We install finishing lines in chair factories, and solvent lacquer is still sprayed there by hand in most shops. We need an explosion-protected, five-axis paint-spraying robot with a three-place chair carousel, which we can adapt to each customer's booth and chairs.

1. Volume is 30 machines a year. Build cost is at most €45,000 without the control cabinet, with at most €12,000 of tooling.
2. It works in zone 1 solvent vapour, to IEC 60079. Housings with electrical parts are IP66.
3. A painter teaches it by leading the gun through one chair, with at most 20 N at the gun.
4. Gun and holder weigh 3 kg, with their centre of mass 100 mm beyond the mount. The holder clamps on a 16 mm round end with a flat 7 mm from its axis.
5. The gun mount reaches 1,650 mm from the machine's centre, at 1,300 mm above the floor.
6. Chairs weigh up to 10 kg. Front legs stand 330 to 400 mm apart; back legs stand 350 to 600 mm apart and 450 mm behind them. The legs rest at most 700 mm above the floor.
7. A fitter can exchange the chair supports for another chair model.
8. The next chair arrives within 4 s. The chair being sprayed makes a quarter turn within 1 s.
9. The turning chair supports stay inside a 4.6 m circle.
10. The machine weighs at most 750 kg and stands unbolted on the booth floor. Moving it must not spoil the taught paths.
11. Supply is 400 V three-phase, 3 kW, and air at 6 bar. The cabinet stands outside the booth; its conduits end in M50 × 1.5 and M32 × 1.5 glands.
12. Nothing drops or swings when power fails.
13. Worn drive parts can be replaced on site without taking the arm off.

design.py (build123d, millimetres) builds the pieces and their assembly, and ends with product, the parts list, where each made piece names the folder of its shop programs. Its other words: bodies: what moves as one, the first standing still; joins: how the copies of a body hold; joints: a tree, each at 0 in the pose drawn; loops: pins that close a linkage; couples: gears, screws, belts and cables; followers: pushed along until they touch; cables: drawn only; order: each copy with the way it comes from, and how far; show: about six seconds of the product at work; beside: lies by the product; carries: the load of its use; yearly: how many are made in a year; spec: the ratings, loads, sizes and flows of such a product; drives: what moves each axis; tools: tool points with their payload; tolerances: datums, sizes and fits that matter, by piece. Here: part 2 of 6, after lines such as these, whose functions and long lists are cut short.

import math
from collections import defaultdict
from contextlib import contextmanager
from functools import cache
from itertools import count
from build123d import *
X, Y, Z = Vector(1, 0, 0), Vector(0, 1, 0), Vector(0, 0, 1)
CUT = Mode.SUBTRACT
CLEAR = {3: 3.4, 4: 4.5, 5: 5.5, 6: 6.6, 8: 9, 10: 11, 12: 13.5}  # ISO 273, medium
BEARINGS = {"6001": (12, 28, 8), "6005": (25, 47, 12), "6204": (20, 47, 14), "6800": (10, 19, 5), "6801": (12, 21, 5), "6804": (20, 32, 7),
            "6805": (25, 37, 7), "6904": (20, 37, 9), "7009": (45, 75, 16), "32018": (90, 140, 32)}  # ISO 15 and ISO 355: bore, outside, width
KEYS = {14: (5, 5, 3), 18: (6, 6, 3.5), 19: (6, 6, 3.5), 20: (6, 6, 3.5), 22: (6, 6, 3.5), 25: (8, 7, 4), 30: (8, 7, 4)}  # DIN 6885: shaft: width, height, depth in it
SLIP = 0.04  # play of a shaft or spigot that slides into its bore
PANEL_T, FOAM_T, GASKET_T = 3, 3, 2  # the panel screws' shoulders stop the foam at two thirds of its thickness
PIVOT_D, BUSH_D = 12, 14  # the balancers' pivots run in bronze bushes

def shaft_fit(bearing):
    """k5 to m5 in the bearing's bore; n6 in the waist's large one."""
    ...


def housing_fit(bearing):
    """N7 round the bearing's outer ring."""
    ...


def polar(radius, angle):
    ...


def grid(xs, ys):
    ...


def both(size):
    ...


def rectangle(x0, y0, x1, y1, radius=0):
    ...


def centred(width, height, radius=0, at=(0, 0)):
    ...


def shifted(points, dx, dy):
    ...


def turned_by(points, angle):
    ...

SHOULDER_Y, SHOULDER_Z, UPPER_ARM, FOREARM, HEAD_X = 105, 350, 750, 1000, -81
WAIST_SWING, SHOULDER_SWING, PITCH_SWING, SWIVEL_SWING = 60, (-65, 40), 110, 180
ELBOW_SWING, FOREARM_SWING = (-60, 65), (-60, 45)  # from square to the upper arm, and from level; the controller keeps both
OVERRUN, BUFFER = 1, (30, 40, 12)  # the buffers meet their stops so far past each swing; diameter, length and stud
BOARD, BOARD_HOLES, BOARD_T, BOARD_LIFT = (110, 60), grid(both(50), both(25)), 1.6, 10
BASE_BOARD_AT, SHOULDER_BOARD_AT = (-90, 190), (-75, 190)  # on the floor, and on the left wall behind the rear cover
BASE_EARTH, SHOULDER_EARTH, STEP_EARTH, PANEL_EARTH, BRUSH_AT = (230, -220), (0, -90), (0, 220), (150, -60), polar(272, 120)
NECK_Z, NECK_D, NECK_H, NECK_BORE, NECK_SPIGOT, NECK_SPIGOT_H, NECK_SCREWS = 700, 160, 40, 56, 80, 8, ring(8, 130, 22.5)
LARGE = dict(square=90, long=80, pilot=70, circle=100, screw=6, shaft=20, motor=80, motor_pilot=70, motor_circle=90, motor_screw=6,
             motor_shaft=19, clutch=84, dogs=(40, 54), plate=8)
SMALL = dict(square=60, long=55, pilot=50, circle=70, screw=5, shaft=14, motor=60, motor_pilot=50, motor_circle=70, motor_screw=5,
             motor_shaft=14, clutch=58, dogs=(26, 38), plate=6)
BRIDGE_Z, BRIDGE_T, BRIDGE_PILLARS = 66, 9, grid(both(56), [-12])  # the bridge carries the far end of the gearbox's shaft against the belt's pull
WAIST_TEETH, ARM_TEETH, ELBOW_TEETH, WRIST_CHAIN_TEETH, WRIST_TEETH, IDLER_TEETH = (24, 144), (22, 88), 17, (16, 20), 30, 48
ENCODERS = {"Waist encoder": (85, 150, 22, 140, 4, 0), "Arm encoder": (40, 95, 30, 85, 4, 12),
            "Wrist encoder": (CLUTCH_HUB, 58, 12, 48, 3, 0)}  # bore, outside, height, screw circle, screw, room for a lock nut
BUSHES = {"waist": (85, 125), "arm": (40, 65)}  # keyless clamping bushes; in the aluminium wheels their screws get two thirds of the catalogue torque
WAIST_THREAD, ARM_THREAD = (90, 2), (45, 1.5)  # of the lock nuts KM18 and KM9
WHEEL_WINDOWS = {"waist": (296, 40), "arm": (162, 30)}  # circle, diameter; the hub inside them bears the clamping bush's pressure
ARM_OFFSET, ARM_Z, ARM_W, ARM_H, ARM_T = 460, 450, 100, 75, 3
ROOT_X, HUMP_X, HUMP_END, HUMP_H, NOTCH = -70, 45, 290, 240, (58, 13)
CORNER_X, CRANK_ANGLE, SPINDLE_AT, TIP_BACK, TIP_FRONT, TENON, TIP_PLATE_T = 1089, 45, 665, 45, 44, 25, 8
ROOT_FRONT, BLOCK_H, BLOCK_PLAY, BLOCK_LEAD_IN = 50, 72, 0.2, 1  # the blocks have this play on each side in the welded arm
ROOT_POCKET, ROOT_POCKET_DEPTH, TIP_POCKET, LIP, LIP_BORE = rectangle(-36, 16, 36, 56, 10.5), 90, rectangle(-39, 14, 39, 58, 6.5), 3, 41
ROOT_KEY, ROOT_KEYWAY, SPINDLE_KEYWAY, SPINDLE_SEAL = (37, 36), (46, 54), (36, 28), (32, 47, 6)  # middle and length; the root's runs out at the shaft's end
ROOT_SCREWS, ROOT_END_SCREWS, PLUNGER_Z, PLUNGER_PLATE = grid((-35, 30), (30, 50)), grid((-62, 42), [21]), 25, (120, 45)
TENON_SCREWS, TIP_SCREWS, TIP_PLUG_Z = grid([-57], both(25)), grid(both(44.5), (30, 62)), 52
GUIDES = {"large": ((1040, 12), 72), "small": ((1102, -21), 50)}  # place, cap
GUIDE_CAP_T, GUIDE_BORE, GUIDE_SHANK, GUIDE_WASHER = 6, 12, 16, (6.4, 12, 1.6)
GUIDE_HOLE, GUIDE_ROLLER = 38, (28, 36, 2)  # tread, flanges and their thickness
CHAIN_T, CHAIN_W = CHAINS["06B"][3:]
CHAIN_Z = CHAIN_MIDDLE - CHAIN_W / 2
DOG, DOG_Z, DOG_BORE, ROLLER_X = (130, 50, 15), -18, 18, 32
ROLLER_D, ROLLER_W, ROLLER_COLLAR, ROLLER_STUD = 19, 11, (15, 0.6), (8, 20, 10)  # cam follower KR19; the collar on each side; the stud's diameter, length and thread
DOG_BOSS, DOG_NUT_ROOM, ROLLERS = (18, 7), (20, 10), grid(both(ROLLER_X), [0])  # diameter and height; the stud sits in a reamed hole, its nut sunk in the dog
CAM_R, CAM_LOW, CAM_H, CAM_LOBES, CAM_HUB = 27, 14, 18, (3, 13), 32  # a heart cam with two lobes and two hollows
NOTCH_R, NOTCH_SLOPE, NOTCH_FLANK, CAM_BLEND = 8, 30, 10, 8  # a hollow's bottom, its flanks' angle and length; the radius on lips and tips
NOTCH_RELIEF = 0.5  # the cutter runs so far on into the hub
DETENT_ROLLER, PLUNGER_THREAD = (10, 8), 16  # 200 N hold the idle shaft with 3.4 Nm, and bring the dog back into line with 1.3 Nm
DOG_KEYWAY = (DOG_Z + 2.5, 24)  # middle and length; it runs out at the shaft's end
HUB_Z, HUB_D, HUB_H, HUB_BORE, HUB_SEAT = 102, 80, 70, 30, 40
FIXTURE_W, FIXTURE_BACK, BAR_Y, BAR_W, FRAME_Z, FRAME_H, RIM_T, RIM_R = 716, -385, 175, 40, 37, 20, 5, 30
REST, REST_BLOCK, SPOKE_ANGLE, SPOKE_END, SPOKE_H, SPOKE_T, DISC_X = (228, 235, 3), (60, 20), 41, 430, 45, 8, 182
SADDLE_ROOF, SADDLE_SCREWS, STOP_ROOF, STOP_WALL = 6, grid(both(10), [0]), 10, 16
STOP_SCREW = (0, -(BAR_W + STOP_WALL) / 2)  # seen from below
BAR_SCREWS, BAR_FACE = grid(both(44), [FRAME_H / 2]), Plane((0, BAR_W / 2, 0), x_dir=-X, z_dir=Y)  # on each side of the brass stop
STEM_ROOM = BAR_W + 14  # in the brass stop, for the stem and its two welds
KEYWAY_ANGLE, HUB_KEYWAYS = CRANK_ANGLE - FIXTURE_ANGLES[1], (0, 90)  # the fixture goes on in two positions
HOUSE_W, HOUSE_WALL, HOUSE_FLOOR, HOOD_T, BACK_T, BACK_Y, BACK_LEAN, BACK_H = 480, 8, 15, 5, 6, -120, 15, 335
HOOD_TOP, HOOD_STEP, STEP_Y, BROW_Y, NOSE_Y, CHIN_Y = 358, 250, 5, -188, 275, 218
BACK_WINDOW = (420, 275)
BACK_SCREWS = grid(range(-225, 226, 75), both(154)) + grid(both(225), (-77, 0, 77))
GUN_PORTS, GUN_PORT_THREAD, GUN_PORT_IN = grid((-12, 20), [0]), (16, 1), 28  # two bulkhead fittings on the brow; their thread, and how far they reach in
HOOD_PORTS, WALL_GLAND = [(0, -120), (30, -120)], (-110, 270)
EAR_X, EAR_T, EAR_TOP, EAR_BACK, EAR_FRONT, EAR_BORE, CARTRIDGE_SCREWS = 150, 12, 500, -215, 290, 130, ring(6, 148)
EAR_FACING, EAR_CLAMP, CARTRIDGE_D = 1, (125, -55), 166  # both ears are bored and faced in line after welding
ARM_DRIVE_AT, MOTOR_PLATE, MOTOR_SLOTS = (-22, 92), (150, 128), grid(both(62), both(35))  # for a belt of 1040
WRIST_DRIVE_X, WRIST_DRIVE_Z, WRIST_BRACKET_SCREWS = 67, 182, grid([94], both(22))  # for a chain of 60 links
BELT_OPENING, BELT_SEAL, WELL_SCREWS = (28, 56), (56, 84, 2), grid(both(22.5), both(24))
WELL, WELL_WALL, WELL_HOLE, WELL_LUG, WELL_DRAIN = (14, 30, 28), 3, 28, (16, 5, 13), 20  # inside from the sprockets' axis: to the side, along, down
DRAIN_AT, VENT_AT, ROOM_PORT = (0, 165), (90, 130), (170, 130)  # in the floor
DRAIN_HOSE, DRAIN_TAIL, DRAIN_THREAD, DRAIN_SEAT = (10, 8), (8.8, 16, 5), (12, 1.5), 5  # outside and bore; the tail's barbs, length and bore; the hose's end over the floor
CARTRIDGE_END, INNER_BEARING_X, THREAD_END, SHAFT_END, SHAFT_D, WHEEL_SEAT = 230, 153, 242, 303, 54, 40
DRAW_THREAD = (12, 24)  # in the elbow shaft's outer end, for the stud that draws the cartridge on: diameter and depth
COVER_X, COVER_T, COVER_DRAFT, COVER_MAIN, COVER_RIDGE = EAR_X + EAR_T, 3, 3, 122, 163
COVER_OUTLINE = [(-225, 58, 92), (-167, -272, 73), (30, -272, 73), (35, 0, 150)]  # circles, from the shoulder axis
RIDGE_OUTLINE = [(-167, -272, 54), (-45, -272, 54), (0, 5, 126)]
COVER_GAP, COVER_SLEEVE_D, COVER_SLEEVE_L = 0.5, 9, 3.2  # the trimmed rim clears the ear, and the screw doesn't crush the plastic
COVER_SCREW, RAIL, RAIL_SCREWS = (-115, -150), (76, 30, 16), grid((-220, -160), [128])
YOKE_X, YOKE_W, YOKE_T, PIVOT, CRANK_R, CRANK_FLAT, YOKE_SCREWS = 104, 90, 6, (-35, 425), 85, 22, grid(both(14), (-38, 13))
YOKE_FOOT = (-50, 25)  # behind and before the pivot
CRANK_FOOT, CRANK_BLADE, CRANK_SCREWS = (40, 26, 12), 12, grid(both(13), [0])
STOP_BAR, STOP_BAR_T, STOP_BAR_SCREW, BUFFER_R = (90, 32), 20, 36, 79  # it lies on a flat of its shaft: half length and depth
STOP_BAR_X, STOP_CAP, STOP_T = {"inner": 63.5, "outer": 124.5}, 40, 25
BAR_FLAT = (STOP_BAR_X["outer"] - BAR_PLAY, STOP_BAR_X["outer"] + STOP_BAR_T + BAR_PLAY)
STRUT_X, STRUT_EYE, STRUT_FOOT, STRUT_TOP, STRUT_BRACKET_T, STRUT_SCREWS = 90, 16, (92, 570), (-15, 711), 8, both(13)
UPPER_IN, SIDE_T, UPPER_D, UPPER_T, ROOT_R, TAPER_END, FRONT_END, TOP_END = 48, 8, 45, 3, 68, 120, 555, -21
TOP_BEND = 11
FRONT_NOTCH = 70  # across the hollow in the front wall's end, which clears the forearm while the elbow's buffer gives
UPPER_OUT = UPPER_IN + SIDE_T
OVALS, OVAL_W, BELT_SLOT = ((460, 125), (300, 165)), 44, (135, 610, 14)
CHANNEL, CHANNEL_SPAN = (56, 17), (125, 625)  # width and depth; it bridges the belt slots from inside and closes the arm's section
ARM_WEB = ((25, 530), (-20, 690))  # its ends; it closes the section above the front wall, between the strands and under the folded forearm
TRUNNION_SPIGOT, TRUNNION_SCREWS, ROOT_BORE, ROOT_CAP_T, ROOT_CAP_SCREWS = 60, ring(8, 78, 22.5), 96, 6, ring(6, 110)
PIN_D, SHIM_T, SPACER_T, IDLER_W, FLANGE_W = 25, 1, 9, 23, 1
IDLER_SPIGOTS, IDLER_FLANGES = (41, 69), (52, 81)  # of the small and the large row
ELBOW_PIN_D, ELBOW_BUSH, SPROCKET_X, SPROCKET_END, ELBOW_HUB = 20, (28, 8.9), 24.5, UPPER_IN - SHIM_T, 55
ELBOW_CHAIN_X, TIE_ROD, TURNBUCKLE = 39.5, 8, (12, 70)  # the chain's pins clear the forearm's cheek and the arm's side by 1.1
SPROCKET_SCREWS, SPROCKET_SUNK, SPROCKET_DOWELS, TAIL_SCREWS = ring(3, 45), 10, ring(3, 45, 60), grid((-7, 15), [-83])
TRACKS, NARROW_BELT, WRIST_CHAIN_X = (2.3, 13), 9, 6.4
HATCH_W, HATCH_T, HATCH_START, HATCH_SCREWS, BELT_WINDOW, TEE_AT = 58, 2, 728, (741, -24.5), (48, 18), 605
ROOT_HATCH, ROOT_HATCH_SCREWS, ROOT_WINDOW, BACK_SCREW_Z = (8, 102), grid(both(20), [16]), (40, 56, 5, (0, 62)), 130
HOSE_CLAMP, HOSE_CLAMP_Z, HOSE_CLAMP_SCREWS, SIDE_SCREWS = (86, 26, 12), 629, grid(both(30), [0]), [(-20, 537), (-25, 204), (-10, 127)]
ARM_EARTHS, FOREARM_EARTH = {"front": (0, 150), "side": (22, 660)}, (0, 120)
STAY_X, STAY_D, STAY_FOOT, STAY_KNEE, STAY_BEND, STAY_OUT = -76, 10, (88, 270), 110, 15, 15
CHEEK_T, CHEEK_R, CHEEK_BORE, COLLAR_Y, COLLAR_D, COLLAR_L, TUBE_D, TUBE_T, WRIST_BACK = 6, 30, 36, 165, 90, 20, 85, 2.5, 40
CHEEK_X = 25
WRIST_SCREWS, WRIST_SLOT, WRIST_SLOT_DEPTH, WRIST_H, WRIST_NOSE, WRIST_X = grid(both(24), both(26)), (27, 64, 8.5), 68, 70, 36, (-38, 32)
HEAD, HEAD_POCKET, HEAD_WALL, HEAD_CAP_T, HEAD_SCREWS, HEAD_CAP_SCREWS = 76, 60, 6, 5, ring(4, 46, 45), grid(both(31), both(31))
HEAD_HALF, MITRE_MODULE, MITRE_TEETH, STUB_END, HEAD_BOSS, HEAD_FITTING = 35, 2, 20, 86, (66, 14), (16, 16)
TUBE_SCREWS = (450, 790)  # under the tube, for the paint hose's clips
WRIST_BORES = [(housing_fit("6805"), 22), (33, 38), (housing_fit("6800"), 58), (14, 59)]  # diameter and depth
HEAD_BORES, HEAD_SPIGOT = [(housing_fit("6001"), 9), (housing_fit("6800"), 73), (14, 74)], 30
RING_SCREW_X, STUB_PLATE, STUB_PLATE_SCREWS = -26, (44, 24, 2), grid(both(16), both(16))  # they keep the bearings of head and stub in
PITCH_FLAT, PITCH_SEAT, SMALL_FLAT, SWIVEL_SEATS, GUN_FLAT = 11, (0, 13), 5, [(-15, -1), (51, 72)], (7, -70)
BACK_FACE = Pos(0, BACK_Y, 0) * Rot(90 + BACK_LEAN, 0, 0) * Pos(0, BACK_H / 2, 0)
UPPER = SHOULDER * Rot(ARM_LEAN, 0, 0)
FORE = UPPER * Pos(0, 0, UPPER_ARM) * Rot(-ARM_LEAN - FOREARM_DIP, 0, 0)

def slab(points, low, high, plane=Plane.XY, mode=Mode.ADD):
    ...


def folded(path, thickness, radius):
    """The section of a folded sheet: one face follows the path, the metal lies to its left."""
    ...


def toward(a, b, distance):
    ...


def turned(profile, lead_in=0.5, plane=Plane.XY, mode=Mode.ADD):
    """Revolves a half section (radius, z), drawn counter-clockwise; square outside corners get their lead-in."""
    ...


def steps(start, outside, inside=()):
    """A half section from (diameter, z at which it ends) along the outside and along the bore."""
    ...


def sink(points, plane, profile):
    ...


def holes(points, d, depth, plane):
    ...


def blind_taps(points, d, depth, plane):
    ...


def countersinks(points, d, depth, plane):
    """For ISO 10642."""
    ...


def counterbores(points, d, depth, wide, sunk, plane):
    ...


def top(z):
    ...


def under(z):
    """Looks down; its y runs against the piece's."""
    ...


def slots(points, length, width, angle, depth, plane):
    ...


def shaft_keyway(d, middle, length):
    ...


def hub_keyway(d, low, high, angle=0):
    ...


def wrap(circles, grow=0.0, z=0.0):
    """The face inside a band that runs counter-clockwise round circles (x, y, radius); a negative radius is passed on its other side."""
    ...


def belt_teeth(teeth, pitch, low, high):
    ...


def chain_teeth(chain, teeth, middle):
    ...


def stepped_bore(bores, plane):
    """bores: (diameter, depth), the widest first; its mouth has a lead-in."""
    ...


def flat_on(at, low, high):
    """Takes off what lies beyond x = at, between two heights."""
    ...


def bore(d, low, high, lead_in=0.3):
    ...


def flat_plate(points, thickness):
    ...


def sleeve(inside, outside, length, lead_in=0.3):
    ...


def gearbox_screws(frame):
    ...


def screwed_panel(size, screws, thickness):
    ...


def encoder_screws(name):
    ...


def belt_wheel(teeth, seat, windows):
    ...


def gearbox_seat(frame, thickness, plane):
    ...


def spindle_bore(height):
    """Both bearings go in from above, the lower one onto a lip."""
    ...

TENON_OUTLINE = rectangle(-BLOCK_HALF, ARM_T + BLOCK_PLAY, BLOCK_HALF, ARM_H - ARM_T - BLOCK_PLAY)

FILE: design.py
@cache
def make_plunger_plate():
    with BuildPart() as plate:
        slab(rectangle(ROOT_X, NOTCH[1], ROOT_X + PLUNGER_PLATE[0], NOTCH[1] + PLUNGER_PLATE[1], 2), 0, ARM_T)
        holes(ROOT_SCREWS + ROOT_END_SCREWS, CLEAR[5], ARM_T, top(ARM_T))
        holes([(0, PLUNGER_Z)], PLUNGER_THREAD + 1, ARM_T, top(ARM_T))
    return plate.part


@cache
def make_root_shaft():
    journal, dog_top, end = shaft_fit("6204"), DOG_Z + DOG[2], BLOCK_H - LIP - 0.5
    with BuildPart() as shaft:
        turned(steps(DOG_Z + 0.5, [(DOG_BORE - SLIP, dog_top), (26, LIP), (journal, end)]))
        shaft_keyway(DOG_BORE, *DOG_KEYWAY)
        shaft_keyway(BEARINGS["6204"][0], *ROOT_KEYWAY)
        blind_taps([(0, 0)], 6, 14, top(end))
        blind_taps([(0, 0)], 6, 14, under(DOG_Z + 0.5))
    return shaft.part


def heart(z):
    """Two round hollows on y, and between them two lobes on x, from which the flanks fall all the way. The roller meets no corner."""
    apex = Vector(0, CAM_LOW + NOTCH_R - NOTCH_R / math.cos(math.radians(NOTCH_SLOPE)))
    lip = apex + Vector(*polar(NOTCH_FLANK, NOTCH_SLOPE))
    with BuildSketch(top(z)) as sketch:
        with BuildLine():
            Line(apex, lip)
            ThreePointArc(lip, polar((lip.length + CAM_R) / 2, X.get_angle(lip) / 2), (CAM_R, 0))
            mirror(about=Plane.XZ)
            mirror(about=Plane.YZ)
        make_face()
        fillet([corner for corner in sketch.vertices() if abs(corner.X) > 0.1], CAM_BLEND)
        fillet(sketch.vertices().filter_by_position(Axis.X, -0.1, 0.1), NOTCH_R)
    return sketch.sketch


@cache
def make_detent_cam():
    shaft, (low, high) = BEARINGS["6204"][0], CAM_LOBES
    with BuildPart() as cam:
        turned(steps(0, [(26.5, high), (CAM_HUB, CAM_H)]), 0)
        extrude(heart(low), high - low)
        with BuildSketch(top(high)):
            Circle(CAM_R + 1)
            add(heart(0), mode=CUT)
        extrude(amount=NOTCH_RELIEF, mode=CUT)
        bore(shaft + SLIP, 0, CAM_H)
        hub_keyway(shaft, 0, CAM_H)
    return cam.part


DOG_OUTLINE = centred(*DOG[:2], 10)


@cache
def make_dog():
    """Two bosses carry the cam followers' shoulders down to the slot head."""
    (boss, drop), face = DOG_BOSS, top(DOG[2])
    with BuildPart() as dog:
        slab(DOG_OUTLINE, 0, DOG[2])
        with Locations(*ROLLERS):
            Cylinder(boss / 2, drop, align=(Align.CENTER, Align.CENTER, Align.MAX))
        stepped_bore([(DOG_BORE, DOG[2])], face)
        hub_keyway(DOG_BORE, 0, DOG[2])
        holes(ROLLERS, *DOG_NUT_ROOM, face)
        holes(ROLLERS, ROLLER_STUD[0], DOG[2] + drop, face)
    return dog.part


def guide_pin(cap, pilot=()):
    with BuildPart() as pin:
        turned(steps(ARM_T, [(GUIDE_BORE - SLIP, CHAIN_Z + CHAIN_W + GUIDE_ROLLER[2]), (GUIDE_SHANK, ARM_H - ARM_T * len(pilot)), *pilot, (cap, ARM_H + GUIDE_CAP_T)],
                     [(CLEAR[6], ARM_H + GUIDE_CAP_T)]))
    return pin.part


@cache
def make_large_guide_pin():
    return guide_pin(GUIDES["large"][1])


@cache
def make_small_guide_pin():
    return guide_pin(GUIDES["small"][1], [(GUIDE_HOLE - 0.4, ARM_H)])


@cache
def make_tip_block():
    back = -TIP_BACK - TENON
    with BuildPart() as block:
        slab(rectangle(-TIP_BACK, -ARM_W / 2, TIP_FRONT, ARM_W / 2), 0, ARM_H)
        slab(TENON_OUTLINE, back, -TIP_BACK, Plane.YZ)
        chamfer(block.faces().sort_by(Axis.X)[0].edges(), BLOCK_LEAD_IN)
        slab(TIP_POCKET, back, TIP_FRONT, Plane.YZ, CUT)
        spindle_bore(ARM_H)
        holes(TENON_SCREWS, 5, ARM_H, top(ARM_H))
        blind_taps(TIP_SCREWS, 5, 14, Plane.YZ.offset(TIP_FRONT))
    return block.part


@cache
def make_tip_plate():
    with BuildPart() as plate:
        slab(rectangle(-ARM_W / 2, 0, ARM_W / 2, ARM_H, 1), 0, TIP_PLATE_T)
        holes(TIP_SCREWS, CLEAR[5], TIP_PLATE_T, top(TIP_PLATE_T))
        holes([(0, TIP_PLUG_Z)], 8, TIP_PLATE_T, top(TIP_PLATE_T))  # for the earth lead
    return plate.part


@cache
def make_spindle():
    journal, shoulder, end = shaft_fit("6005"), BLOCK_H - LIP, HUB_Z + HUB_SEAT - 0.5
    with BuildPart() as spindle:
        turned(steps(LIP + 0.5, [(journal, shoulder), (SPINDLE_SEAL[0], ARM_H + 2), (40, HUB_Z), (HUB_BORE - SLIP, end)]))
        shaft_keyway(HUB_BORE, HUB_Z + HUB_SEAT / 2, 28)
        shaft_keyway(BEARINGS["6005"][0], *SPINDLE_KEYWAY)
        blind_taps([(0, 0)], 6, 14, top(end))
        blind_taps([(0, 0)], 6, 14, under(LIP + 0.5))
    return spindle.part


# ======== Chair fixture

FRAME_TOP = FRAME_Z + FRAME_H


@cache
def make_fixture_hub():
    with BuildPart() as hub:
        turned(steps(0, [(HUB_D, HUB_H)], [(HUB_BORE, HUB_SEAT), (52, HUB_H)]), 1)
        for angle in HUB_KEYWAYS:
            hub_keyway(HUB_BORE, 0, HUB_SEAT, angle)
    return hub.part


@cache
def make_fixture_rim():
    x, y = FIXTURE_W / 2, BAR_Y - BAR_W / 2
    return flat_plate(folded([(-x, y), (-x, FIXTURE_BACK), (x, FIXTURE_BACK), (x, y)], RIM_T, RIM_R - RIM_T), FRAME_H)


@cache
def make_fixture_bar():
    with BuildPart() as bar:
        slab(centred(FIXTURE_W, BAR_W), 0, FRAME_H)
        for x in both(DISC_X):
            holes([(x, 0)], 6, FRAME_H, top(FRAME_H))
            holes(shifted(SADDLE_SCREWS, x, 0), CLEAR[4], FRAME_H, top(FRAME_H))
        holes([(0, 0)], 8, FRAME_H, top(FRAME_H))
        blind_taps(BAR_SCREWS, 5, 12, BAR_FACE)
    return bar.part


@cache
def make_fixture_stem():
    with BuildPart() as stem:
        slab(rectangle(-BAR_W / 2, HUB_D / 4, BAR_W / 2, BAR_Y - BAR_W / 2), 0, FRAME_H)
        holes([(0, 0)], HUB_D, FRAME_H, top(FRAME_H))
    return stem.part


@cache
def make_fixture_spoke():
    return flat_plate([(HUB_D / 2, -SPOKE_H), (SPOKE_END, -FRAME_H), (SPOKE_END, 0), (HUB_D / 2, 0)], SPOKE_T)


@cache
def make_rest_plate():
    return flat_plate(centred(*REST[:2], RIM_R), REST[2])


@cache
def make_rest_block():
    return flat_plate(centred(*REST_BLOCK), FRAME_H)


@cache
def make_leg_disc():
    with BuildPart() as disc:
        turned(steps(0, [(30, 6), (72, 11)]))
        countersinks([(0, 0)], 6, 11, top(11))
    return disc.part


def saddle(length, roof, wall, screw):
    """A channel that straddles the fixture's bar; z = 0 bears on the bar."""
    with BuildPart() as part:
        slab(centred(length, BAR_W + 2 * wall, 2), -FRAME_H, roof)
        slab(centred(length, BAR_W + 0.4), -FRAME_H, 0, mode=CUT)
        holes([(0, 0)], CLEAR[screw], roof, top(roof))
    return part.part


@cache
def make_disc_saddle():
    with BuildPart() as part:
        add(saddle(30, SADDLE_ROOF, 4, 6))
        holes(SADDLE_SCREWS, 4, SADDLE_ROOF, top(SADDLE_ROOF))
    return part.part


@cache
def make_brass_stop():
    with BuildPart() as stop:
        add(saddle(66, STOP_ROOF, STOP_WALL, 8))
        blind_taps([STOP_SCREW], 4, 10, under(-FRAME_H))
        slab(rectangle(-STEM_ROOM / 2, -BAR_W, STEM_ROOM / 2, 0), -FRAME_H, 0, mode=CUT)
    return stop.part


# ======== Shoulder housing

def back_point(up, inward):
    """(y, z) of a place so far up the leaning back and so far inside its outer face."""
    p = (BACK_FACE * Pos(0, up - BACK_H / 2, -inward)).position
    return p.Y, p.Z


BROW = (back_point(BACK_H, 0), (BROW_Y, HOOD_TOP))
BROW_WAY = Vector(0, BROW[1][0] - BROW[0][0], BROW[1][1] - BROW[0][1]).normalized()
BROW_SEAM = BACK_T * BROW_WAY.dot(Vector(0, *polar(1, BACK_LEAN))) + 0.02  # the hood's end meets the back's inner edge, and leaves a vee for the weld
HOOD_PATH = [(CHIN_Y, HOUSE_FLOOR), (NOSE_Y, HOOD_STEP), (STEP_Y, HOOD_STEP), (STEP_Y, HOOD_TOP), BROW[1], toward(*BROW, BROW_SEAM)]
BROW_FACE = Plane((0, *toward(*BROW, 21)), x_dir=X, z_dir=X.cross(BROW_WAY))
HOUSE_IN = HOUSE_W / 2 - HOUSE_WALL
DRIVER_HOLES = {HOOD_TOP: [p for p in NECK_SCREWS if p[1] < STEP_Y], HOOD_STEP: [p for p in NECK_SCREWS if p[1] > STEP_Y]}


def back_y(z):
    return BACK_Y + BACK_T / math.cos(math.radians(BACK_LEAN)) - z * math.tan(math.radians(BACK_LEAN))


@cache
def make_housing_floor():
    face = top(HOUSE_FLOOR)
    with BuildPart() as floor:
        slab(rectangle(-HOUSE_W / 2, back_point(0, BACK_T)[0] + 0.02, HOUSE_W / 2, CHIN_Y), 0, HOUSE_FLOOR)
        holes([(0, 0)], NECK_SPIGOT + 0.4, HOUSE_FLOOR, face)
        holes(NECK_SCREWS, CLEAR[10], HOUSE_FLOOR, face)
        holes([SHOULDER_EARTH], 6, HOUSE_FLOOR, face)
        holes([DRAIN_AT], DRAIN_THREAD[0], HOUSE_FLOOR, face)
        holes([ROOM_PORT], 12, HOUSE_FLOOR, face)
        holes([VENT_AT], 32.5, HOUSE_FLOOR, face)
    return floor.part


@cache
def make_housing_wall():
    face, radii = top(HOUSE_WALL), (2 * HOOD_T, HOOD_T, 2 * HOOD_T, 2 * HOOD_T)
    with BuildPart() as wall:
        slab([(back_y(HOUSE_FLOOR), HOUSE_FLOOR), HOOD_PATH[0], *[(*p, r) for p, r in zip(HOOD_PATH[1:5], radii)], HOOD_PATH[5], back_point(BACK_H, BACK_T)], 0, HOUSE_WALL)
        slab(centred(96, 116, 4, ARM_DRIVE_AT), 0, HOUSE_WALL, mode=CUT)  # the gearmotor passes
        holes(shifted(MOTOR_SLOTS, *ARM_DRIVE_AT), 8, HOUSE_WALL, face)
        holes(shifted([COVER_SCREW], SHOULDER_Y, SHOULDER_Z), 6, HOUSE_WALL, face)
        holes([WALL_GLAND], 16, HOUSE_WALL, face)
        blind_taps(shifted(BOARD_HOLES, *SHOULDER_BOARD_AT), 3, 5, face)
    return wall.part


@cache
def make_housing_back():
    with BuildPart() as back:
        slab(centred(HOUSE_W, BACK_H), 0, BACK_T)
        slab(centred(*BACK_WINDOW, 10), 0, BACK_T, mode=CUT)
        holes(BACK_SCREWS, 5, BACK_T, top(BACK_T))
    return back.part


@cache
def make_housing_hood():
    step = top(HOOD_STEP)
    with BuildPart() as hood:
        slab(folded(HOOD_PATH, HOOD_T, HOOD_T), -HOUSE_IN, HOUSE_IN, Plane.YZ)
        slab(centred(*BELT_OPENING, 4, (0, SHOULDER_Y)), -HOOD_T, 0, step, CUT)  # the wrist's motor chains pass
        holes(shifted(WELL_SCREWS, 0, SHOULDER_Y), CLEAR[4], HOOD_T, step)
        holes([STEP_EARTH], 6, HOOD_T, step)
        holes([(side * x, SHOULDER_Y + y) for side in (1, -1) for x, y in WRIST_BRACKET_SCREWS], CLEAR[6], HOOD_T, step)
        holes(shifted(YOKE_SCREWS, YOKE_X, PIVOT[0]), CLEAR[8], HOOD_T, top(HOOD_TOP))
        holes(HOOD_PORTS, 12, HOOD_T, top(HOOD_TOP))
        for level, points in DRIVER_HOLES.items():  # for the driver to the screws of the waist
            holes(points, 12, HOOD_T, top(level))
        holes(GUN_PORTS, GUN_PORT_THREAD[0], HOOD_T, BROW_FACE)
    return hood.part


@cache
def make_housing_ear():
    """The right one; its origin is the shoulder axis."""
    heel, face = toward(*BROW, 18), top(EAR_T)
    points = [heel, BROW[1], (STEP_Y, HOOD_TOP), (STEP_Y, HOOD_STEP + 8), (STEP_Y + 8, HOOD_STEP), (NOSE_Y - 12, HOOD_STEP), (EAR_FRONT, SHOULDER_Z - 10),
              (EAR_FRONT, EAR_TOP, 150), (EAR_BACK, EAR_TOP, 90), (EAR_BACK, heel[1] + 8)]
    with BuildPart() as ear:
        slab([(p[0] - SHOULDER_Y, p[1] - SHOULDER_Z, *p[2:]) for p in points], 0, EAR_T)
        holes([(0, 0)], EAR_BORE, EAR_T, face)
        holes([(0, 0)], CARTRIDGE_D + 2, EAR_FACING, face)
        holes(CARTRIDGE_SCREWS, 8, EAR_T, face)
        holes(shifted([PIVOT], -SHOULDER_Y, -SHOULDER_Z), 22, EAR_T, face)  # for the key to the cylinder's pivots
        holes([*RAIL_SCREWS, EAR_CLAMP], CLEAR[5], EAR_T, face)
        blind_taps(grid(STRUT_SCREWS, [0]), 6, 14, Plane((STRUT_FOOT[0] - SHOULDER_Y, EAR_TOP - SHOULDER_Z, EAR_T / 2), x_dir=X, z_dir=Y))
    return ear.part


@cache
def make_left_housing_ear():
    with BuildPart() as ear:
        add(make_housing_ear())
        mirror(about=Plane.XY, mode=Mode.REPLACE)
    return ear.part


def stop_faces(swing, reach):
    """Counter-clockwise, the ends of the two faces that a stop bar's buffers meet; x points forward from the shoulder axis, and y up."""
    face = [(BUFFER_R + x, CRANK_FLAT - BUFFER[1]) for x in (reach, 1 - BUFFER[0] / 2)]
    return turned_by(face, swing[0] - OVERRUN) + turned_by([(-x, y) for x, y in face[::-1]], swing[1] + OVERRUN)


def fixed_stop(swing):
    """It stands on the hood's step, against an ear."""
    faces, step = stop_faces(swing, BUFFER[0] / 2 + 1), HOOD_STEP - SHOULDER_Z
    with BuildPart() as stop:
        slab([*faces, (faces[-1][0], step), (faces[0][0], step)], 0, STOP_T)
        holes([(0, 0)], EAR_BORE + 2, STOP_T, top(STOP_T))
    return stop.part


@cache
def make_shoulder_stop():
    return fixed_stop(SHOULDER_SWING)


@cache
def make_forearm_stop():
    return fixed_stop(FOREARM_SWING)


@cache
def make_elbow_stop():
    """On the tail of the upper arm's right side."""
    with BuildPart() as stop:
        slab(stop_faces(ELBOW_SWING, BUFFER[0] / 2), 0, STOP_T)
        holes(TAIL_SCREWS, 8, STOP_T, top(STOP_T))
    return stop.part


def bar_holes(at, reach, side=1):
    """A face across a stop bar or its cap, and the two places on it so far from the middle."""
    return grid(both(reach), [0]), Plane((at, 0, STOP_BAR_T / 2), x_dir=Y, z_dir=X * side)


@cache
def make_stop_bar():
    """x points out of the shaft's flat."""
    half, back = STOP_BAR[0], CRANK_FLAT + STOP_BAR[1]
    side = [(CRANK_FLAT, -half), (back - 18, -half), (back, 16 - half)]
    screws, outside = bar_holes(back, STOP_BAR_SCREW)
    buffers, inside = bar_holes(CRANK_FLAT, BUFFER_R, -1)
    with BuildPart() as bar:
        slab(side + [(x, -y) for x, y in side[::-1]], 0, STOP_BAR_T)
        holes(screws, CLEAR[8], STOP_BAR[1], outside)
        blind_taps(buffers, 8, BUFFER[2], inside)
    return bar.part

@cache
def make_stop_bar_cap():
    """It ends short of the bar, so that its screws draw the bar onto the flat."""
    end, half = CRANK_FLAT - 1, STOP_BAR_SCREW + 10
    screws, face = bar_holes(end, STOP_BAR_SCREW)
    with BuildPart() as cap:
        slab([(end, -half), (end, half), (-STOP_CAP, half, STOP_CAP), (-STOP_CAP, -half, STOP_CAP)], 0, STOP_BAR_T)
        slots([(SHAFT_D / 2, 0)], 2 * SHAFT_D, SHAFT_D + 0.6, 0, STOP_BAR_T, top(STOP_BAR_T))
        blind_taps(screws, 8, 20, face)
    return cap.part


@cache
def make_rear_cover():
    with BuildPart() as cover:
        screwed_panel((HOUSE_W, BACK_H - 2), BACK_SCREWS, PANEL_T)
    return cover.part


@cache
def make_rear_gasket():
    with BuildPart() as gasket:
        screwed_panel((HOUSE_W, BACK_H - 2), BACK_SCREWS, FOAM_T)
        slab(centred(*BACK_WINDOW, 10), 0, FOAM_T, mode=CUT)
    return gasket.part


@cache
def make_belt_seal():
    """Between the hood and the belt well."""
    length, width, t = BELT_SEAL
    with BuildPart() as seal:
        slab(centred(length, width, 4), 0, t)
        slab(centred(*BELT_OPENING, 4), 0, t, mode=CUT)
        holes(WELL_SCREWS, CLEAR[4], t, top(t))
    return seal.part


WELL_TOP, WELL_BOTTOM, WELL_FLANGE = HOOD_STEP - HOOD_T - BELT_SEAL[2] - WRIST_DRIVE_Z, -WELL[2] - WELL_WALL, 4
WELL_BOLT_Z = WELL_BOTTOM - WELL_LUG[2] + 6


def belt_well():
    """Half of the pocket in which the wrist's motor sprockets turn. It is open to the outside above, and shut to the housing; its origin lies between them."""
    side, along, down = WELL
    slab(rectangle(-side - WELL_WALL, 0, side + WELL_WALL, along + WELL_WALL), WELL_BOTTOM, WELL_TOP)
    slab(rectangle(-BELT_SEAL[0] / 2, 0, BELT_SEAL[0] / 2, BELT_SEAL[1] / 2), WELL_TOP - WELL_FLANGE, WELL_TOP)
    slab(rectangle(-WELL_LUG[0] / 2, 0, WELL_LUG[0] / 2, WELL_LUG[1]), WELL_BOTTOM - WELL_LUG[2], WELL_BOTTOM)
    slab(centred(2 * side, 2 * along, 2), -down, WELL_TOP, mode=CUT)
    holes([(0, 0)], WELL_HOLE, BELT_SEAL[0], Plane.YZ.offset(BELT_SEAL[0] / 2))
    holes([p for p in WELL_SCREWS if p[1] > 0], CLEAR[4], WELL_FLANGE, top(WELL_TOP))
    holes([(0, WELL_BOLT_Z)], CLEAR[4], WELL_LUG[1], Plane.XZ)


@cache
def make_front_belt_well():
    """The drain hose is pushed over the two barbs of its tail."""
    (barb, length, way), neck = DRAIN_TAIL, DRAIN_HOSE[1] / 2
    tail = [(0, -length), (neck - 0.3, -length), (barb / 2, 5 - length), (neck - 0.2, 5 - length), (barb / 2, 10 - length), (neck, 10 - length), (neck, 0), (0, 0)]
    with BuildPart() as well:
        belt_well()
        turned(tail, 0, Plane((0, WELL_DRAIN, WELL_BOTTOM)))
        holes([(0, WELL_DRAIN)], way, WELL_WALL + length, top(-WELL[2]))
    return well.part


@cache
def make_rear_belt_well():
    with BuildPart() as well:
        belt_well()
    return well.part


@cache
def make_well_gasket():
    """Between a wrist encoder's face and the belt well."""
    return sleeve(WELL_HOLE, ENCODERS["Wrist encoder"][1], FOAM_T, 0)


@cache
def make_arm_motor_plate():
    t = LARGE["plate"]
    with BuildPart() as plate:
        slab(centred(*MOTOR_PLATE, 10), 0, t)
        gearbox_seat(LARGE, t, top(t))
        slots(MOTOR_SLOTS, 17, CLEAR[8], 90, t, top(t))  # to tension the belt
        holes(BRIDGE_PILLARS, 8, t, top(t))
    return plate.part


BRIDGE_OUTLINE = [(*BRIDGE_PILLARS[0], 12), (0, 0, 29), (*BRIDGE_PILLARS[1], 12), (0, 0, 29)]


@cache
def make_pulley_bridge():
    """Its bearing centres it on the shaft before its screws are drawn tight."""
    with BuildPart() as bridge:
        extrude(wrap(BRIDGE_OUTLINE), BRIDGE_T, dir=Z)
        bore(housing_fit("6904"), 0, BRIDGE_T)
        holes(BRIDGE_PILLARS, CLEAR[8], BRIDGE_T, top(BRIDGE_T))
    return bridge.part


@cache
def make_wrist_motor_bracket():
    """Its origin is the gearbox's face; y points up to the hood."""
    t, high = SMALL["plate"], HOOD_STEP - HOOD_T - WRIST_DRIVE_Z
    with BuildPart() as bracket:
        slab(folded([(-38, t), (high, t), (high, -42)][::-1], t, 8), -38, 38, Plane.YZ)
        for points, d in (([(0, 0)], SMALL["pilot"] + 0.4), (gearbox_screws(SMALL), t)):  # to tension the chain
            slots(points, d + 4, d, 90, t, top(t))
        holes([(y, x - WRIST_DRIVE_X) for x, y in WRIST_BRACKET_SCREWS], 6, t, Plane((0, high, 0), x_dir=X, z_dir=Y))
    return bracket.part


@cache
def make_bearing_cartridge():
    """z is the distance from the middle of the housing, as on the shafts."""
    seat, width = housing_fit("7009"), BEARINGS["7009"][2]
    face, flange = EAR_X + EAR_T - EAR_FACING, EAR_X + EAR_T + 10
    with BuildPart() as cartridge:
        turned(steps(EAR_X, [(EAR_BORE - 3 * SLIP, face), (CARTRIDGE_D, flange), (98, CARTRIDGE_END)],
                     [(seat, INNER_BEARING_X + width), (66, CARTRIDGE_END - width), (seat, CARTRIDGE_END)]), 1)
        holes(CARTRIDGE_SCREWS, CLEAR[8], flange - face, top(flange))
        blind_taps(encoder_screws("Arm encoder"), 4, 11, top(CARTRIDGE_END))
    return cartridge.part


def wheel_end():
    """The outer end of both shafts on the shoulder axis: journals, relief, thread for the lock nut, and the seat of encoder and wheel."""
    thread = ARM_THREAD[0]
    return [(SHAFT_D, INNER_BEARING_X), (shaft_fit("7009"), CARTRIDGE_END - 2), (thread - 2.4, CARTRIDGE_END + 2), (thread, THREAD_END), (WHEEL_SEAT, SHAFT_END)]


def floating_seat(bearing):
    """G7 and a millimetre of room behind: the outer ring slides, so that each shaft on the shoulder axis is held endwise by its own cartridge alone."""
    _, outside, width = BEARINGS[bearing]
    return outside + 0.02, width + 1


TRUNNION_FLANGE = UPPER_OUT + 13


@cache
def make_shoulder_trunnion():
    """Its flat looks along +x, up the arm."""
    seat, depth = floating_seat("6005")
    with BuildPart() as trunnion:
        turned(steps(UPPER_IN, [(TRUNNION_SPIGOT - 3 * SLIP, UPPER_OUT), (98, TRUNNION_FLANGE), *wheel_end()]))
        stepped_bore([(seat, depth), (40, depth + 2)], under(UPPER_IN))
        holes(TRUNNION_SCREWS, 6, TRUNNION_FLANGE - UPPER_OUT, top(TRUNNION_FLANGE))
        flat_on(CRANK_FLAT, *BAR_FLAT)
    return trunnion.part


SPROCKET_W, CRANK_SEAT = SPROCKET_END - SPROCKET_X, (STOP_BAR_X["inner"] - 2, BAR_FLAT[1])
SPROCKET_KEYWAYS = [(middle, 20 + KEYS[PIN_D][0]) for middle in both(SPROCKET_X + SPROCKET_W / 2)]


@cache
def make_elbow_shaft():
    """Its keyways, and the flat for the crank and the stop bars, look along +x."""
    inner = UPPER_IN + BEARINGS["6005"][2]
    with BuildPart() as shaft:
        turned(steps(-inner, [(shaft_fit("6805"), inner), (31, STOP_BAR_X["inner"]), *wheel_end()]))
        for keyway in SPROCKET_KEYWAYS:
            shaft_keyway(PIN_D, *keyway)
        flat_on(CRANK_FLAT, *CRANK_SEAT)
        blind_taps([(y, YOKE_X + x) for x, y in CRANK_SCREWS], 8, 16, Plane.YZ.offset(CRANK_FLAT))
        blind_taps([(0, 0)], *DRAW_THREAD, top(SHAFT_END))
    return shaft.part


@cache
def make_arm_wheel():
    with BuildPart() as wheel:
        belt_wheel(ARM_TEETH[1], BUSHES["arm"][1], WHEEL_WINDOWS["arm"])
    return wheel.part


CRANK_SIDE = [(CRANK_FOOT[0] / 2, CRANK_FLAT), (CRANK_FOOT[0] / 2, CRANK_FLAT + CRANK_FOOT[2]), (CRANK_BLADE / 2, CRANK_FLAT + CRANK_FOOT[2]),
              (CRANK_BLADE / 2, CRANK_R + CRANK_FOOT[1] / 2)]
CRANK_OUTLINE = CRANK_SIDE + [(-x, z) for x, z in CRANK_SIDE[::-1]]


@cache
def make_balancer_crank():
    _, width, high = CRANK_FOOT
    with BuildPart() as crank:
        slab(CRANK_OUTLINE, *both(width / 2), Plane.XZ)
        holes(CRANK_SCREWS, CLEAR[8], high, top(CRANK_FLAT + high))
        holes([(0, CRANK_R)], BUSH_D, CRANK_BLADE, Plane.YZ.offset(CRANK_BLADE / 2))
    return crank.part


@cache
def make_cylinder_yoke():
    half, pivot, (back, front) = YOKE_W / 2, PIVOT[1] - HOOD_TOP, YOKE_FOOT
    with BuildPart() as yoke:
        slab(folded([(-half, pivot + 20), (-half, 0), (half, 0), (half, pivot + 20)], YOKE_T, 8), -front, -back, Plane.XZ)
        slab([(back, 0), (front, 0), (front, 20), (18, pivot + 20, 15), (-18, pivot + 20, 15), (back, 20)], -half, half, Plane.YZ, Mode.INTERSECT)
        holes(YOKE_SCREWS, CLEAR[8], YOKE_T, top(YOKE_T))
        holes([(0, pivot)], BUSH_D, YOKE_W, Plane.YZ.offset(half))
    return yoke.part


@cache
def make_strut_bracket():
    """x runs outward from the face that the strut's eye lies against; z = 0 stands on the ear."""
    reach, pivot, t = EAR_X + EAR_T - STRUT_X - STRUT_EYE / 2 - 0.25, STRUT_FOOT[1] - EAR_TOP, STRUT_BRACKET_T
    with BuildPart() as bracket:
        slab(folded([(0, pivot + 16), (0, 0), (reach + 2, 0)], t, 10), -22, 22, Plane.XZ)
        slab([(-22, 0), (22, 0), (22, 30), (14, pivot + 16, 12), (-14, pivot + 16, 12), (-22, 30)], 0, reach + 2, Plane.YZ, Mode.INTERSECT)
        holes(grid([reach - EAR_T / 2], STRUT_SCREWS), CLEAR[6], t, top(t))
        holes([(0, pivot)], 10, t, Plane.YZ.offset(t))
    return bracket.part


def cover_form(inset, below=0.0):
    """The cover's outer shape, or that so far inside it; z runs outward from the ear."""
    slope = math.tan(math.radians(COVER_DRAFT))
    with BuildPart() as form:
        extrude(wrap(COVER_OUTLINE, below * slope - inset, -below), COVER_MAIN - inset + below, dir=Z, taper=COVER_DRAFT)
        fillet(form.faces().sort_by(Axis.Z)[-1].edges(), 10 - inset)
        extrude(wrap(RIDGE_OUTLINE, inset * slope - inset, COVER_MAIN - inset), COVER_RIDGE - COVER_MAIN, dir=Z, taper=COVER_DRAFT)
        fillet(form.faces().sort_by(Axis.Z)[-1].edges(), 8 - inset)
        fillet(form.faces().filter_by(Plane.XY).sort_by(Axis.Z)[-2].inner_wires()[0].edges(), 2 + inset)
    return form.part


COVER_NOTCH = shifted([(-300, -50), (400, -50), (400, HOOD_STEP + 1), (STEP_Y, HOOD_STEP + 1), (STEP_Y, HOOD_TOP + 1), (-300, HOOD_TOP + 1)], -SHOULDER_Y, -SHOULDER_Z)
NOTCH_DEPTH = HOUSE_W / 2 + 0.5 - COVER_X
RAIL_TOP = EAR_TOP - SHOULDER_Z - COVER_T - RAIL_SCREWS[0][1] - 0.1
RAIL_SECTION = [(RAIL_TOP - RAIL[1], 0), (RAIL_TOP, 0), (RAIL_TOP - RAIL[2] * math.tan(math.radians(COVER_DRAFT)), RAIL[2]), (RAIL_TOP - RAIL[1], RAIL[2])]
RAIL_MIDDLE = ((RAIL_SCREWS[0][0] + RAIL_SCREWS[1][0]) / 2, RAIL_SCREWS[0][1])


def rim_face(x, y):
    """The drafted top of a cover or its rail, over the rail's middle; y is its height at the ear."""
    return Plane(Pos(x, y, 0) * Rot(COVER_DRAFT, 0, 0) * Pos(0, 0, RAIL[2] / 2) * Rot(-90, 0, 0))


@cache
def make_right_cover():
    with BuildPart() as cover:
        add(cover_form(0))
        add(cover_form(COVER_T, 1), mode=CUT)
        split(bisect_by=top(COVER_GAP))
        slab(COVER_NOTCH, -1, NOTCH_DEPTH, mode=CUT)  # it steps over the motor box
        holes([COVER_SCREW], COVER_SLEEVE_D + 0.2, COVER_T + 1, top(COVER_RIDGE))
        holes([(0, 0)], CLEAR[4], COVER_T + 2, rim_face(RAIL_MIDDLE[0], EAR_TOP - SHOULDER_Z + 1))
    return cover.part


@cache
def make_left_cover():
    with BuildPart() as cover:
        add(make_right_cover())
        mirror(about=Plane.XY, mode=Mode.REPLACE)
    return cover.part


@cache
def make_cover_rail():
    with BuildPart() as rail:
        slab(RAIL_SECTION, *both(RAIL[0] / 2), Plane.YZ)
        holes(shifted(RAIL_SCREWS, -RAIL_MIDDLE[0], -RAIL_MIDDLE[1]), 5, RAIL[2], top(RAIL[2]))
        blind_taps([(0, 0)], 4, 11, rim_face(0, RAIL_TOP))
    return rail.part


# ======== Upper arm

ARM_TOP = UPPER_ARM + UPPER_D
BACK_PATH = [(TOP_END, ARM_TOP), (-UPPER_D, ARM_TOP, TOP_BEND), (-UPPER_D, TAPER_END), (-ROOT_R, 0)]
ARM_BACK_FACE, ARM_FRONT_FACE = Plane.XZ.offset(UPPER_D), Plane((0, UPPER_D, 0), x_dir=-X, z_dir=Y)
ROOT_BACK_FACE = Plane((0, -ROOT_R, 0), x_dir=X, z_dir=(0, -TAPER_END, ROOT_R - UPPER_D))
ARM_WEB_FACE = Plane((0, *ARM_WEB[0]), x_dir=X, z_dir=X.cross(Vector(0, *ARM_WEB[1]) - Vector(0, *ARM_WEB[0])))


def upper_side(root, lug=()):
    slab([*root, (ROOT_R, 0), (UPPER_D, TAPER_END), *lug, (UPPER_D, ARM_TOP, 43), (-UPPER_D, ARM_TOP, TOP_BEND + UPPER_T),
          (-UPPER_D, TAPER_END), (-ROOT_R, 0)], 0, SIDE_T)
    for middle, length in OVALS:
        slots([(0, middle)], length, OVAL_W, 90, SIDE_T, top(SIDE_T))
    holes([(0, UPPER_ARM)], ELBOW_BUSH[0], SIDE_T, top(SIDE_T))
    holes([STRUT_TOP], 12.2, SIDE_T, top(SIDE_T))


@cache
def make_upper_arm_left_side():
    y, z = STAY_FOOT
    with BuildPart() as side:
        upper_side([(-ROOT_R, -ROOT_R, 60), (ROOT_R, -ROOT_R, 60)], [(UPPER_D, z - 35), (y + 14, z - 13, 10), (y + 14, z + 13, 10), (UPPER_D, z + 35)])
        holes([STAY_FOOT], STAY_D + 0.2, SIDE_T, top(SIDE_T))
        holes([*shifted(HOSE_CLAMP_SCREWS, 0, HOSE_CLAMP_Z), *SIDE_SCREWS], 4, SIDE_T, top(SIDE_T))
        holes([(0, 0)], TRUNNION_SPIGOT, SIDE_T, top(SIDE_T))
        countersinks(TRUNNION_SCREWS, 6, SIDE_T, top(SIDE_T))
    return side.part


@cache
def make_upper_arm_right_side():
    front, *_, back = stop_faces(ELBOW_SWING, BUFFER[0] / 2)
    with BuildPart() as side:
        upper_side([(-ROOT_R, -50, 30), (back[0] - 3, back[1] - 1, 8), (front[0] + 3, front[1] - 2, 8), (ROOT_R, -50, 30)])  # the tail carries the elbow's stop
        countersinks([(x, -y) for x, y in TAIL_SCREWS], 8, SIDE_T, under(0))
        holes([ARM_EARTHS["side"]], 4, SIDE_T, top(SIDE_T))
        holes([(0, 0)], ROOT_BORE, SIDE_T, top(SIDE_T))
        holes(ROOT_CAP_SCREWS, 6, SIDE_T, top(SIDE_T))
    return side.part


@cache
def make_upper_arm_back():
    start, end, width = BELT_SLOT
    with BuildPart() as back:
        slab(folded(BACK_PATH, UPPER_T, UPPER_T), -UPPER_IN, UPPER_IN, Plane.YZ)
        slots(grid(both(TRACKS[1] + NARROW_BELT / 2), [(start + end) / 2]), end - start, width, 90, UPPER_T, ARM_BACK_FACE)
        slab(centred(*BELT_WINDOW, 3, (0, HATCH_START - BELT_WINDOW[1] / 2)), -UPPER_T, 0, ARM_BACK_FACE, CUT)
        holes([(0, HATCH_SCREWS[0]), (0, TEE_AT + 16), (0, BACK_SCREW_Z)], 3, UPPER_T, ARM_BACK_FACE)
        slab(centred(*ROOT_WINDOW), -UPPER_T, 0, ROOT_BACK_FACE, CUT)  # to the belts and the chains' connecting links on the shoulder's idlers
        holes(ROOT_HATCH_SCREWS, 3, UPPER_T, ROOT_BACK_FACE)
        holes([(0, HATCH_SCREWS[1])], 3, UPPER_T, top(ARM_TOP))
    return back.part


@cache
def make_upper_arm_front():
    with BuildPart() as front:
        slab(folded([toward((ROOT_R, 0), (UPPER_D, TAPER_END), 15), (UPPER_D, TAPER_END), (UPPER_D, FRONT_END)], UPPER_T, UPPER_T), -UPPER_IN, UPPER_IN, Plane.YZ)
        holes([(0, FRONT_END)], FRONT_NOTCH, UPPER_T, ARM_FRONT_FACE)
        holes([ARM_EARTHS["front"]], 4, UPPER_T, ARM_FRONT_FACE)
    return front.part


@cache
def make_upper_arm_channel():
    """The belts' rear strands run inside it, and the chains' tie rods beside it."""
    half, wall = CHANNEL[0] / 2, UPPER_T - UPPER_D
    with BuildPart() as channel:
        slab(folded([(half, wall), (half, wall + CHANNEL[1]), (-half, wall + CHANNEL[1]), (-half, wall)], UPPER_T, UPPER_T + 1), *CHANNEL_SPAN)
    return channel.part


@cache
def make_upper_arm_web():
    return flat_plate(rectangle(-UPPER_IN, 0, UPPER_IN, round(math.dist(*ARM_WEB))), UPPER_T)


@cache
def make_elbow_hatch():
    back, high = -UPPER_D - HATCH_T, ARM_TOP + HATCH_T
    with BuildPart() as hatch:
        slab(folded([(TOP_END, high), (back, high), (back, HATCH_START)], HATCH_T, TOP_BEND + UPPER_T - 0.5), *both(HATCH_W / 2), Plane.YZ)
        holes([(0, HATCH_SCREWS[0])], CLEAR[3], HATCH_T, ARM_BACK_FACE.offset(HATCH_T))
        holes([(0, HATCH_SCREWS[1])], CLEAR[3], HATCH_T, top(high))
    return hatch.part


@cache
def make_root_hatch():
    with BuildPart() as hatch:
        slab(rectangle(-HATCH_W / 2, ROOT_HATCH[0], HATCH_W / 2, ROOT_HATCH[1], 3), 0, HATCH_T)
        holes(ROOT_HATCH_SCREWS, CLEAR[3], HATCH_T, top(HATCH_T))
    return hatch.part


@cache
def make_strut_post(tapped=True):
    length = STRUT_X - STRUT_EYE / 2 - 0.25 - UPPER_OUT
    with BuildPart() as post:
        turned(steps(1 - SIDE_T, [(12, 0), (20, length)]))
        if tapped:
            blind_taps([(0, 0)], 10, 18, top(length))
    return post.part


@cache
def make_root_cap():
    seat, width = floating_seat("6005")
    with BuildPart() as cap:
        turned(steps(0, [(ROOT_BORE - 3 * SLIP, SIDE_T), (126, SIDE_T + ROOT_CAP_T)], [(seat, width), (40, SIDE_T + ROOT_CAP_T)]), 0.3)
        countersinks(ROOT_CAP_SCREWS, 6, ROOT_CAP_T, top(SIDE_T + ROOT_CAP_T))
    return cap.part


@cache
def make_elbow_pin():
    """It slides through the bearings and the idlers' sleeve by hand."""
    half = UPPER_OUT - 0.2
    with BuildPart() as pin:
        turned(steps(-half, [(ELBOW_PIN_D - 0.02, half)]), 1.5)
        blind_taps([(0, 0)], 8, 18, top(half))
        blind_taps([(0, 0)], 8, 18, under(-half))
    return pin.part


@cache
def make_elbow_bush():
    """It goes in from outside, and takes up the play with which the forearm entered the fork; it is faced to suit. z = 0 is its inner end."""
    outside, length = ELBOW_BUSH
    with BuildPart() as bush:
        turned(steps(0, [(24, length - SIDE_T + 0.5), (outside - SLIP, length)], [(ELBOW_PIN_D + 0.02, length)]), 0.3)
    return bush.part


SLEEVE_HALF = CHEEK_X - 0.2


@cache
def make_idler_sleeve():
    """Both idlers of the elbow are pressed onto it on the bench."""
    journal = shaft_fit("6805")
    with BuildPart() as part:
        turned(steps(-SLEEVE_HALF, [(journal, -SHIM_T / 2), (28.5, SHIM_T / 2), (journal, SLEEVE_HALF)], [(ELBOW_PIN_D + 0.05, SLEEVE_HALF)]), 0.6)
    return part.part


@cache
def make_elbow_cap():
    with BuildPart() as cap:
        turned([(0, 0), (27, 0), (27, 7), (23, 11), (0, 11)])
        countersinks([(0, 0)], 8, 11, top(11))
    return cap.part


@cache
def make_bearing_spacer():
    """Its rim keeps it in line in the idler's bore until the shaft comes."""
    with BuildPart() as spacer:
        turned(steps(0, [(28.5, 2), (housing_fit("6805") - 0.6, SPACER_T - 2), (28.5, SPACER_T)], [(PIN_D + 0.3, SPACER_T)]), 0.3)
    return spacer.part


IDLER_ROWS = [(FLANGE_W, (IDLER_W - FLANGE_W) / 2), ((IDLER_W + FLANGE_W) / 2, IDLER_W - FLANGE_W)]


@cache
def make_wrist_idler():
    """A flange between its two rows, and a spigot at each end for a rolled-on one."""
    small, large = IDLER_ROWS
    with BuildPart() as idler:
        turned(steps(0, [(IDLER_SPIGOTS[0], small[1]), (IDLER_FLANGES[1], large[0]), (IDLER_SPIGOTS[1], IDLER_W)]), 0)
        belt_teeth(WRIST_TEETH, 5, *small)
        belt_teeth(IDLER_TEETH, 5, *large)
        bore(housing_fit("6805"), 0, IDLER_W)
    return idler.part


IDLER_CHAIN_Z = WRIST_CHAIN_X - SHIM_T / 2


@cache
def make_shoulder_idler():
    """A sprocket for the motor's chain, a flange, and a row for the upper arm's belt with a spigot for a rolled-on flange."""
    small, large = IDLER_ROWS
    with BuildPart() as idler:
        turned(steps(0, [(IDLER_SPIGOTS[0], small[1]), (IDLER_FLANGES[1], large[0]), (IDLER_SPIGOTS[1], IDLER_W)]), 0)
        chain_teeth("05B", WRIST_CHAIN_TEETH[1], IDLER_CHAIN_Z)
        belt_teeth(IDLER_TEETH, 5, *large)
        bore(housing_fit("6805"), 0, IDLER_W)
    return idler.part


@cache
def make_elbow_drive_sprocket():
    """z is the distance from the middle of the arm."""
    with BuildPart() as sprocket:
        turned(steps(SPROCKET_X, [(44, SPROCKET_END)]))
        chain_teeth("084", ELBOW_TEETH, ELBOW_CHAIN_X)
        bore(PIN_D + SLIP, SPROCKET_X, SPROCKET_END)
        hub_keyway(PIN_D, SPROCKET_X, SPROCKET_END)
    return sprocket.part


CHEEK_OUT = CHEEK_X + CHEEK_T


@cache
def make_elbow_sprocket():
    """z is the distance from the middle of the arm. It holds two bearings, and its dowels drive the forearm's cheek."""
    seat, width, face = housing_fit("6804"), BEARINGS["6804"][2], top(SPROCKET_END)
    with BuildPart() as sprocket:
        turned(steps(CHEEK_X, [(CHEEK_BORE - SLIP, CHEEK_OUT), (ELBOW_HUB, SPROCKET_END)]), 0.3)
        chain_teeth("084", ELBOW_TEETH, ELBOW_CHAIN_X)
        stepped_bore([(seat, width), (26, SPROCKET_END - CHEEK_X)], face)
        stepped_bore([(seat, width)], under(CHEEK_X))
        counterbores(SPROCKET_SCREWS, 4, SPROCKET_END - CHEEK_OUT, 8, SPROCKET_SUNK, face)
        holes(SPROCKET_DOWELS, 5, SPROCKET_END - CHEEK_OUT, face)
    return sprocket.part


def stay_path():
    """In the upper arm's frame: out of the forearm's collar, down, back, down again and into the lug."""
    socket = (UPPER.inverse() * FORE * Pos(0, COLLAR_Y + COLLAR_L / 2, 0)).position
    knee = socket.Z - STAY_KNEE
    return [Vector(-COLLAR_D / 2 + 12, socket.Y, socket.Z), Vector(STAY_X, socket.Y, socket.Z), Vector(STAY_X, socket.Y, knee), Vector(STAY_X, STAY_FOOT[0], knee),
            Vector(STAY_X, *STAY_FOOT), Vector(STAY_OUT - UPPER_IN, *STAY_FOOT)]


@cache
def make_transport_stay():
    with BuildPart() as stay:
        with BuildLine() as path:
            FilletPolyline(*stay_path(), radius=STAY_BEND)
        with BuildSketch(Plane(stay_path()[0], z_dir=X)):
            Circle(STAY_D / 2)
        sweep(path=path.wire())
    return stay.part


# ======== Forearm and wrist

TUBE_SPAN = (COLLAR_Y + COLLAR_L, FOREARM - WRIST_BACK - COLLAR_L)


@cache
def make_forearm_cheek():
    with BuildPart() as cheek:
        slab([(-CHEEK_R, -CHEEK_R, CHEEK_R - 1), (COLLAR_Y, -CHEEK_R), (COLLAR_Y, CHEEK_R), (-CHEEK_R, CHEEK_R, CHEEK_R - 1)], 0, CHEEK_T)
        holes([(0, 0)], CHEEK_BORE, CHEEK_T, top(CHEEK_T))
        holes(SPROCKET_SCREWS, 4, CHEEK_T, top(CHEEK_T))
        holes(SPROCKET_DOWELS, 5, CHEEK_T, top(CHEEK_T))
    return cheek.part


@cache
def make_forearm_bridge():
    with BuildPart() as bridge:
        slab(rectangle(-CHEEK_X, 55, CHEEK_X, COLLAR_Y), 0, UPPER_T)
        holes([FOREARM_EARTH], 4, UPPER_T, top(UPPER_T))
    return bridge.part


def collar_blank():
    with BuildPart() as blank:
        turned(steps(0, [(COLLAR_D, COLLAR_L), (TUBE_D - 2 * TUBE_T - 0.3, COLLAR_L + 8)]), 1)
    return blank.part


@cache
def make_forearm_collar():
    """The same at both ends of the tube; z points into the tube."""
    with BuildPart() as collar:
        add(collar_blank())
        slab(centred(*WRIST_SLOT), 0, 2 * COLLAR_L, mode=CUT)
        blind_taps(WRIST_SCREWS, 5, 13, under(0))
        sink([(0, COLLAR_L / 2)], Plane.YZ.offset(COLLAR_D / 2), [(0, -17), (STAY_D / 2 + 0.1, -14), (STAY_D / 2 + 0.1, 0), (0, 0)])
    return collar.part


@cache
def make_forearm_tube():
    with BuildPart() as tube:
        add(sleeve(TUBE_D - 2 * TUBE_T, TUBE_D, TUBE_SPAN[1] - TUBE_SPAN[0], 0))
        holes([(0, y - TUBE_SPAN[0]) for y in TUBE_SCREWS], 3, 2 * TUBE_T, Plane.XZ.offset(TUBE_D / 2))
    return tube.part


WRIST_OUTLINE = [(-WRIST_BACK, -WRIST_H / 2), (WRIST_NOSE, -WRIST_H / 2, 12), (WRIST_NOSE, WRIST_H / 2, 12), (-WRIST_BACK, WRIST_H / 2)]
NOSE_FACE = Plane((0, WRIST_NOSE, 0), x_dir=X, z_dir=Y)
HEAD_OUTLINE, HEAD_ROOM = centred(HEAD, HEAD, 6), centred(HEAD_POCKET, HEAD_POCKET, 12)


@cache
def make_wrist_housing():
    with BuildPart() as housing:
        slab(WRIST_OUTLINE, *WRIST_X, Plane.YZ)
        slab(centred(*WRIST_SLOT), WRIST_BACK - WRIST_SLOT_DEPTH, WRIST_BACK, Plane.XZ, CUT)
        stepped_bore(WRIST_BORES, Plane((WRIST_X[0], 0, 0), x_dir=Y, z_dir=-X))  # for two bearings 6805 and one 6800
        counterbores(WRIST_SCREWS, 5, WRIST_BACK + WRIST_NOSE, 10, 36, NOSE_FACE)
        holes([(RING_SCREW_X, 0)], 6, WRIST_NOSE, NOSE_FACE)
    return housing.part


@cache
def make_pitch_shaft():
    """z is the distance to the left of the forearm's middle."""
    seat, width = housing_fit("6801"), BEARINGS["6801"][2]
    face = -HEAD_X - HEAD_HALF
    with BuildPart() as shaft:
        turned(steps(1, [(shaft_fit("6805"), 37), (28.5, 39), (68, face), (HEAD_SPIGOT - SLIP, face + width)], [(14, face), (seat, face + width)]), 0.3)
        flat_on(PITCH_FLAT, *PITCH_SEAT)  # drives the pulley
        holes(HEAD_SCREWS, 4, face - 39, top(face))
    return shaft.part


@cache
def make_swivel_shaft():
    """z is the distance to the left of the forearm's middle."""
    end = -HEAD_X - 10
    with BuildPart() as shaft:
        turned(steps(-20, [(shaft_fit("6800"), -15), (shaft_fit("6801"), end)]), 0.3)
        for seat in SWIVEL_SEATS:  # they drive the pulley and the mitre gear
            flat_on(SMALL_FLAT, *seat)
    return shaft.part
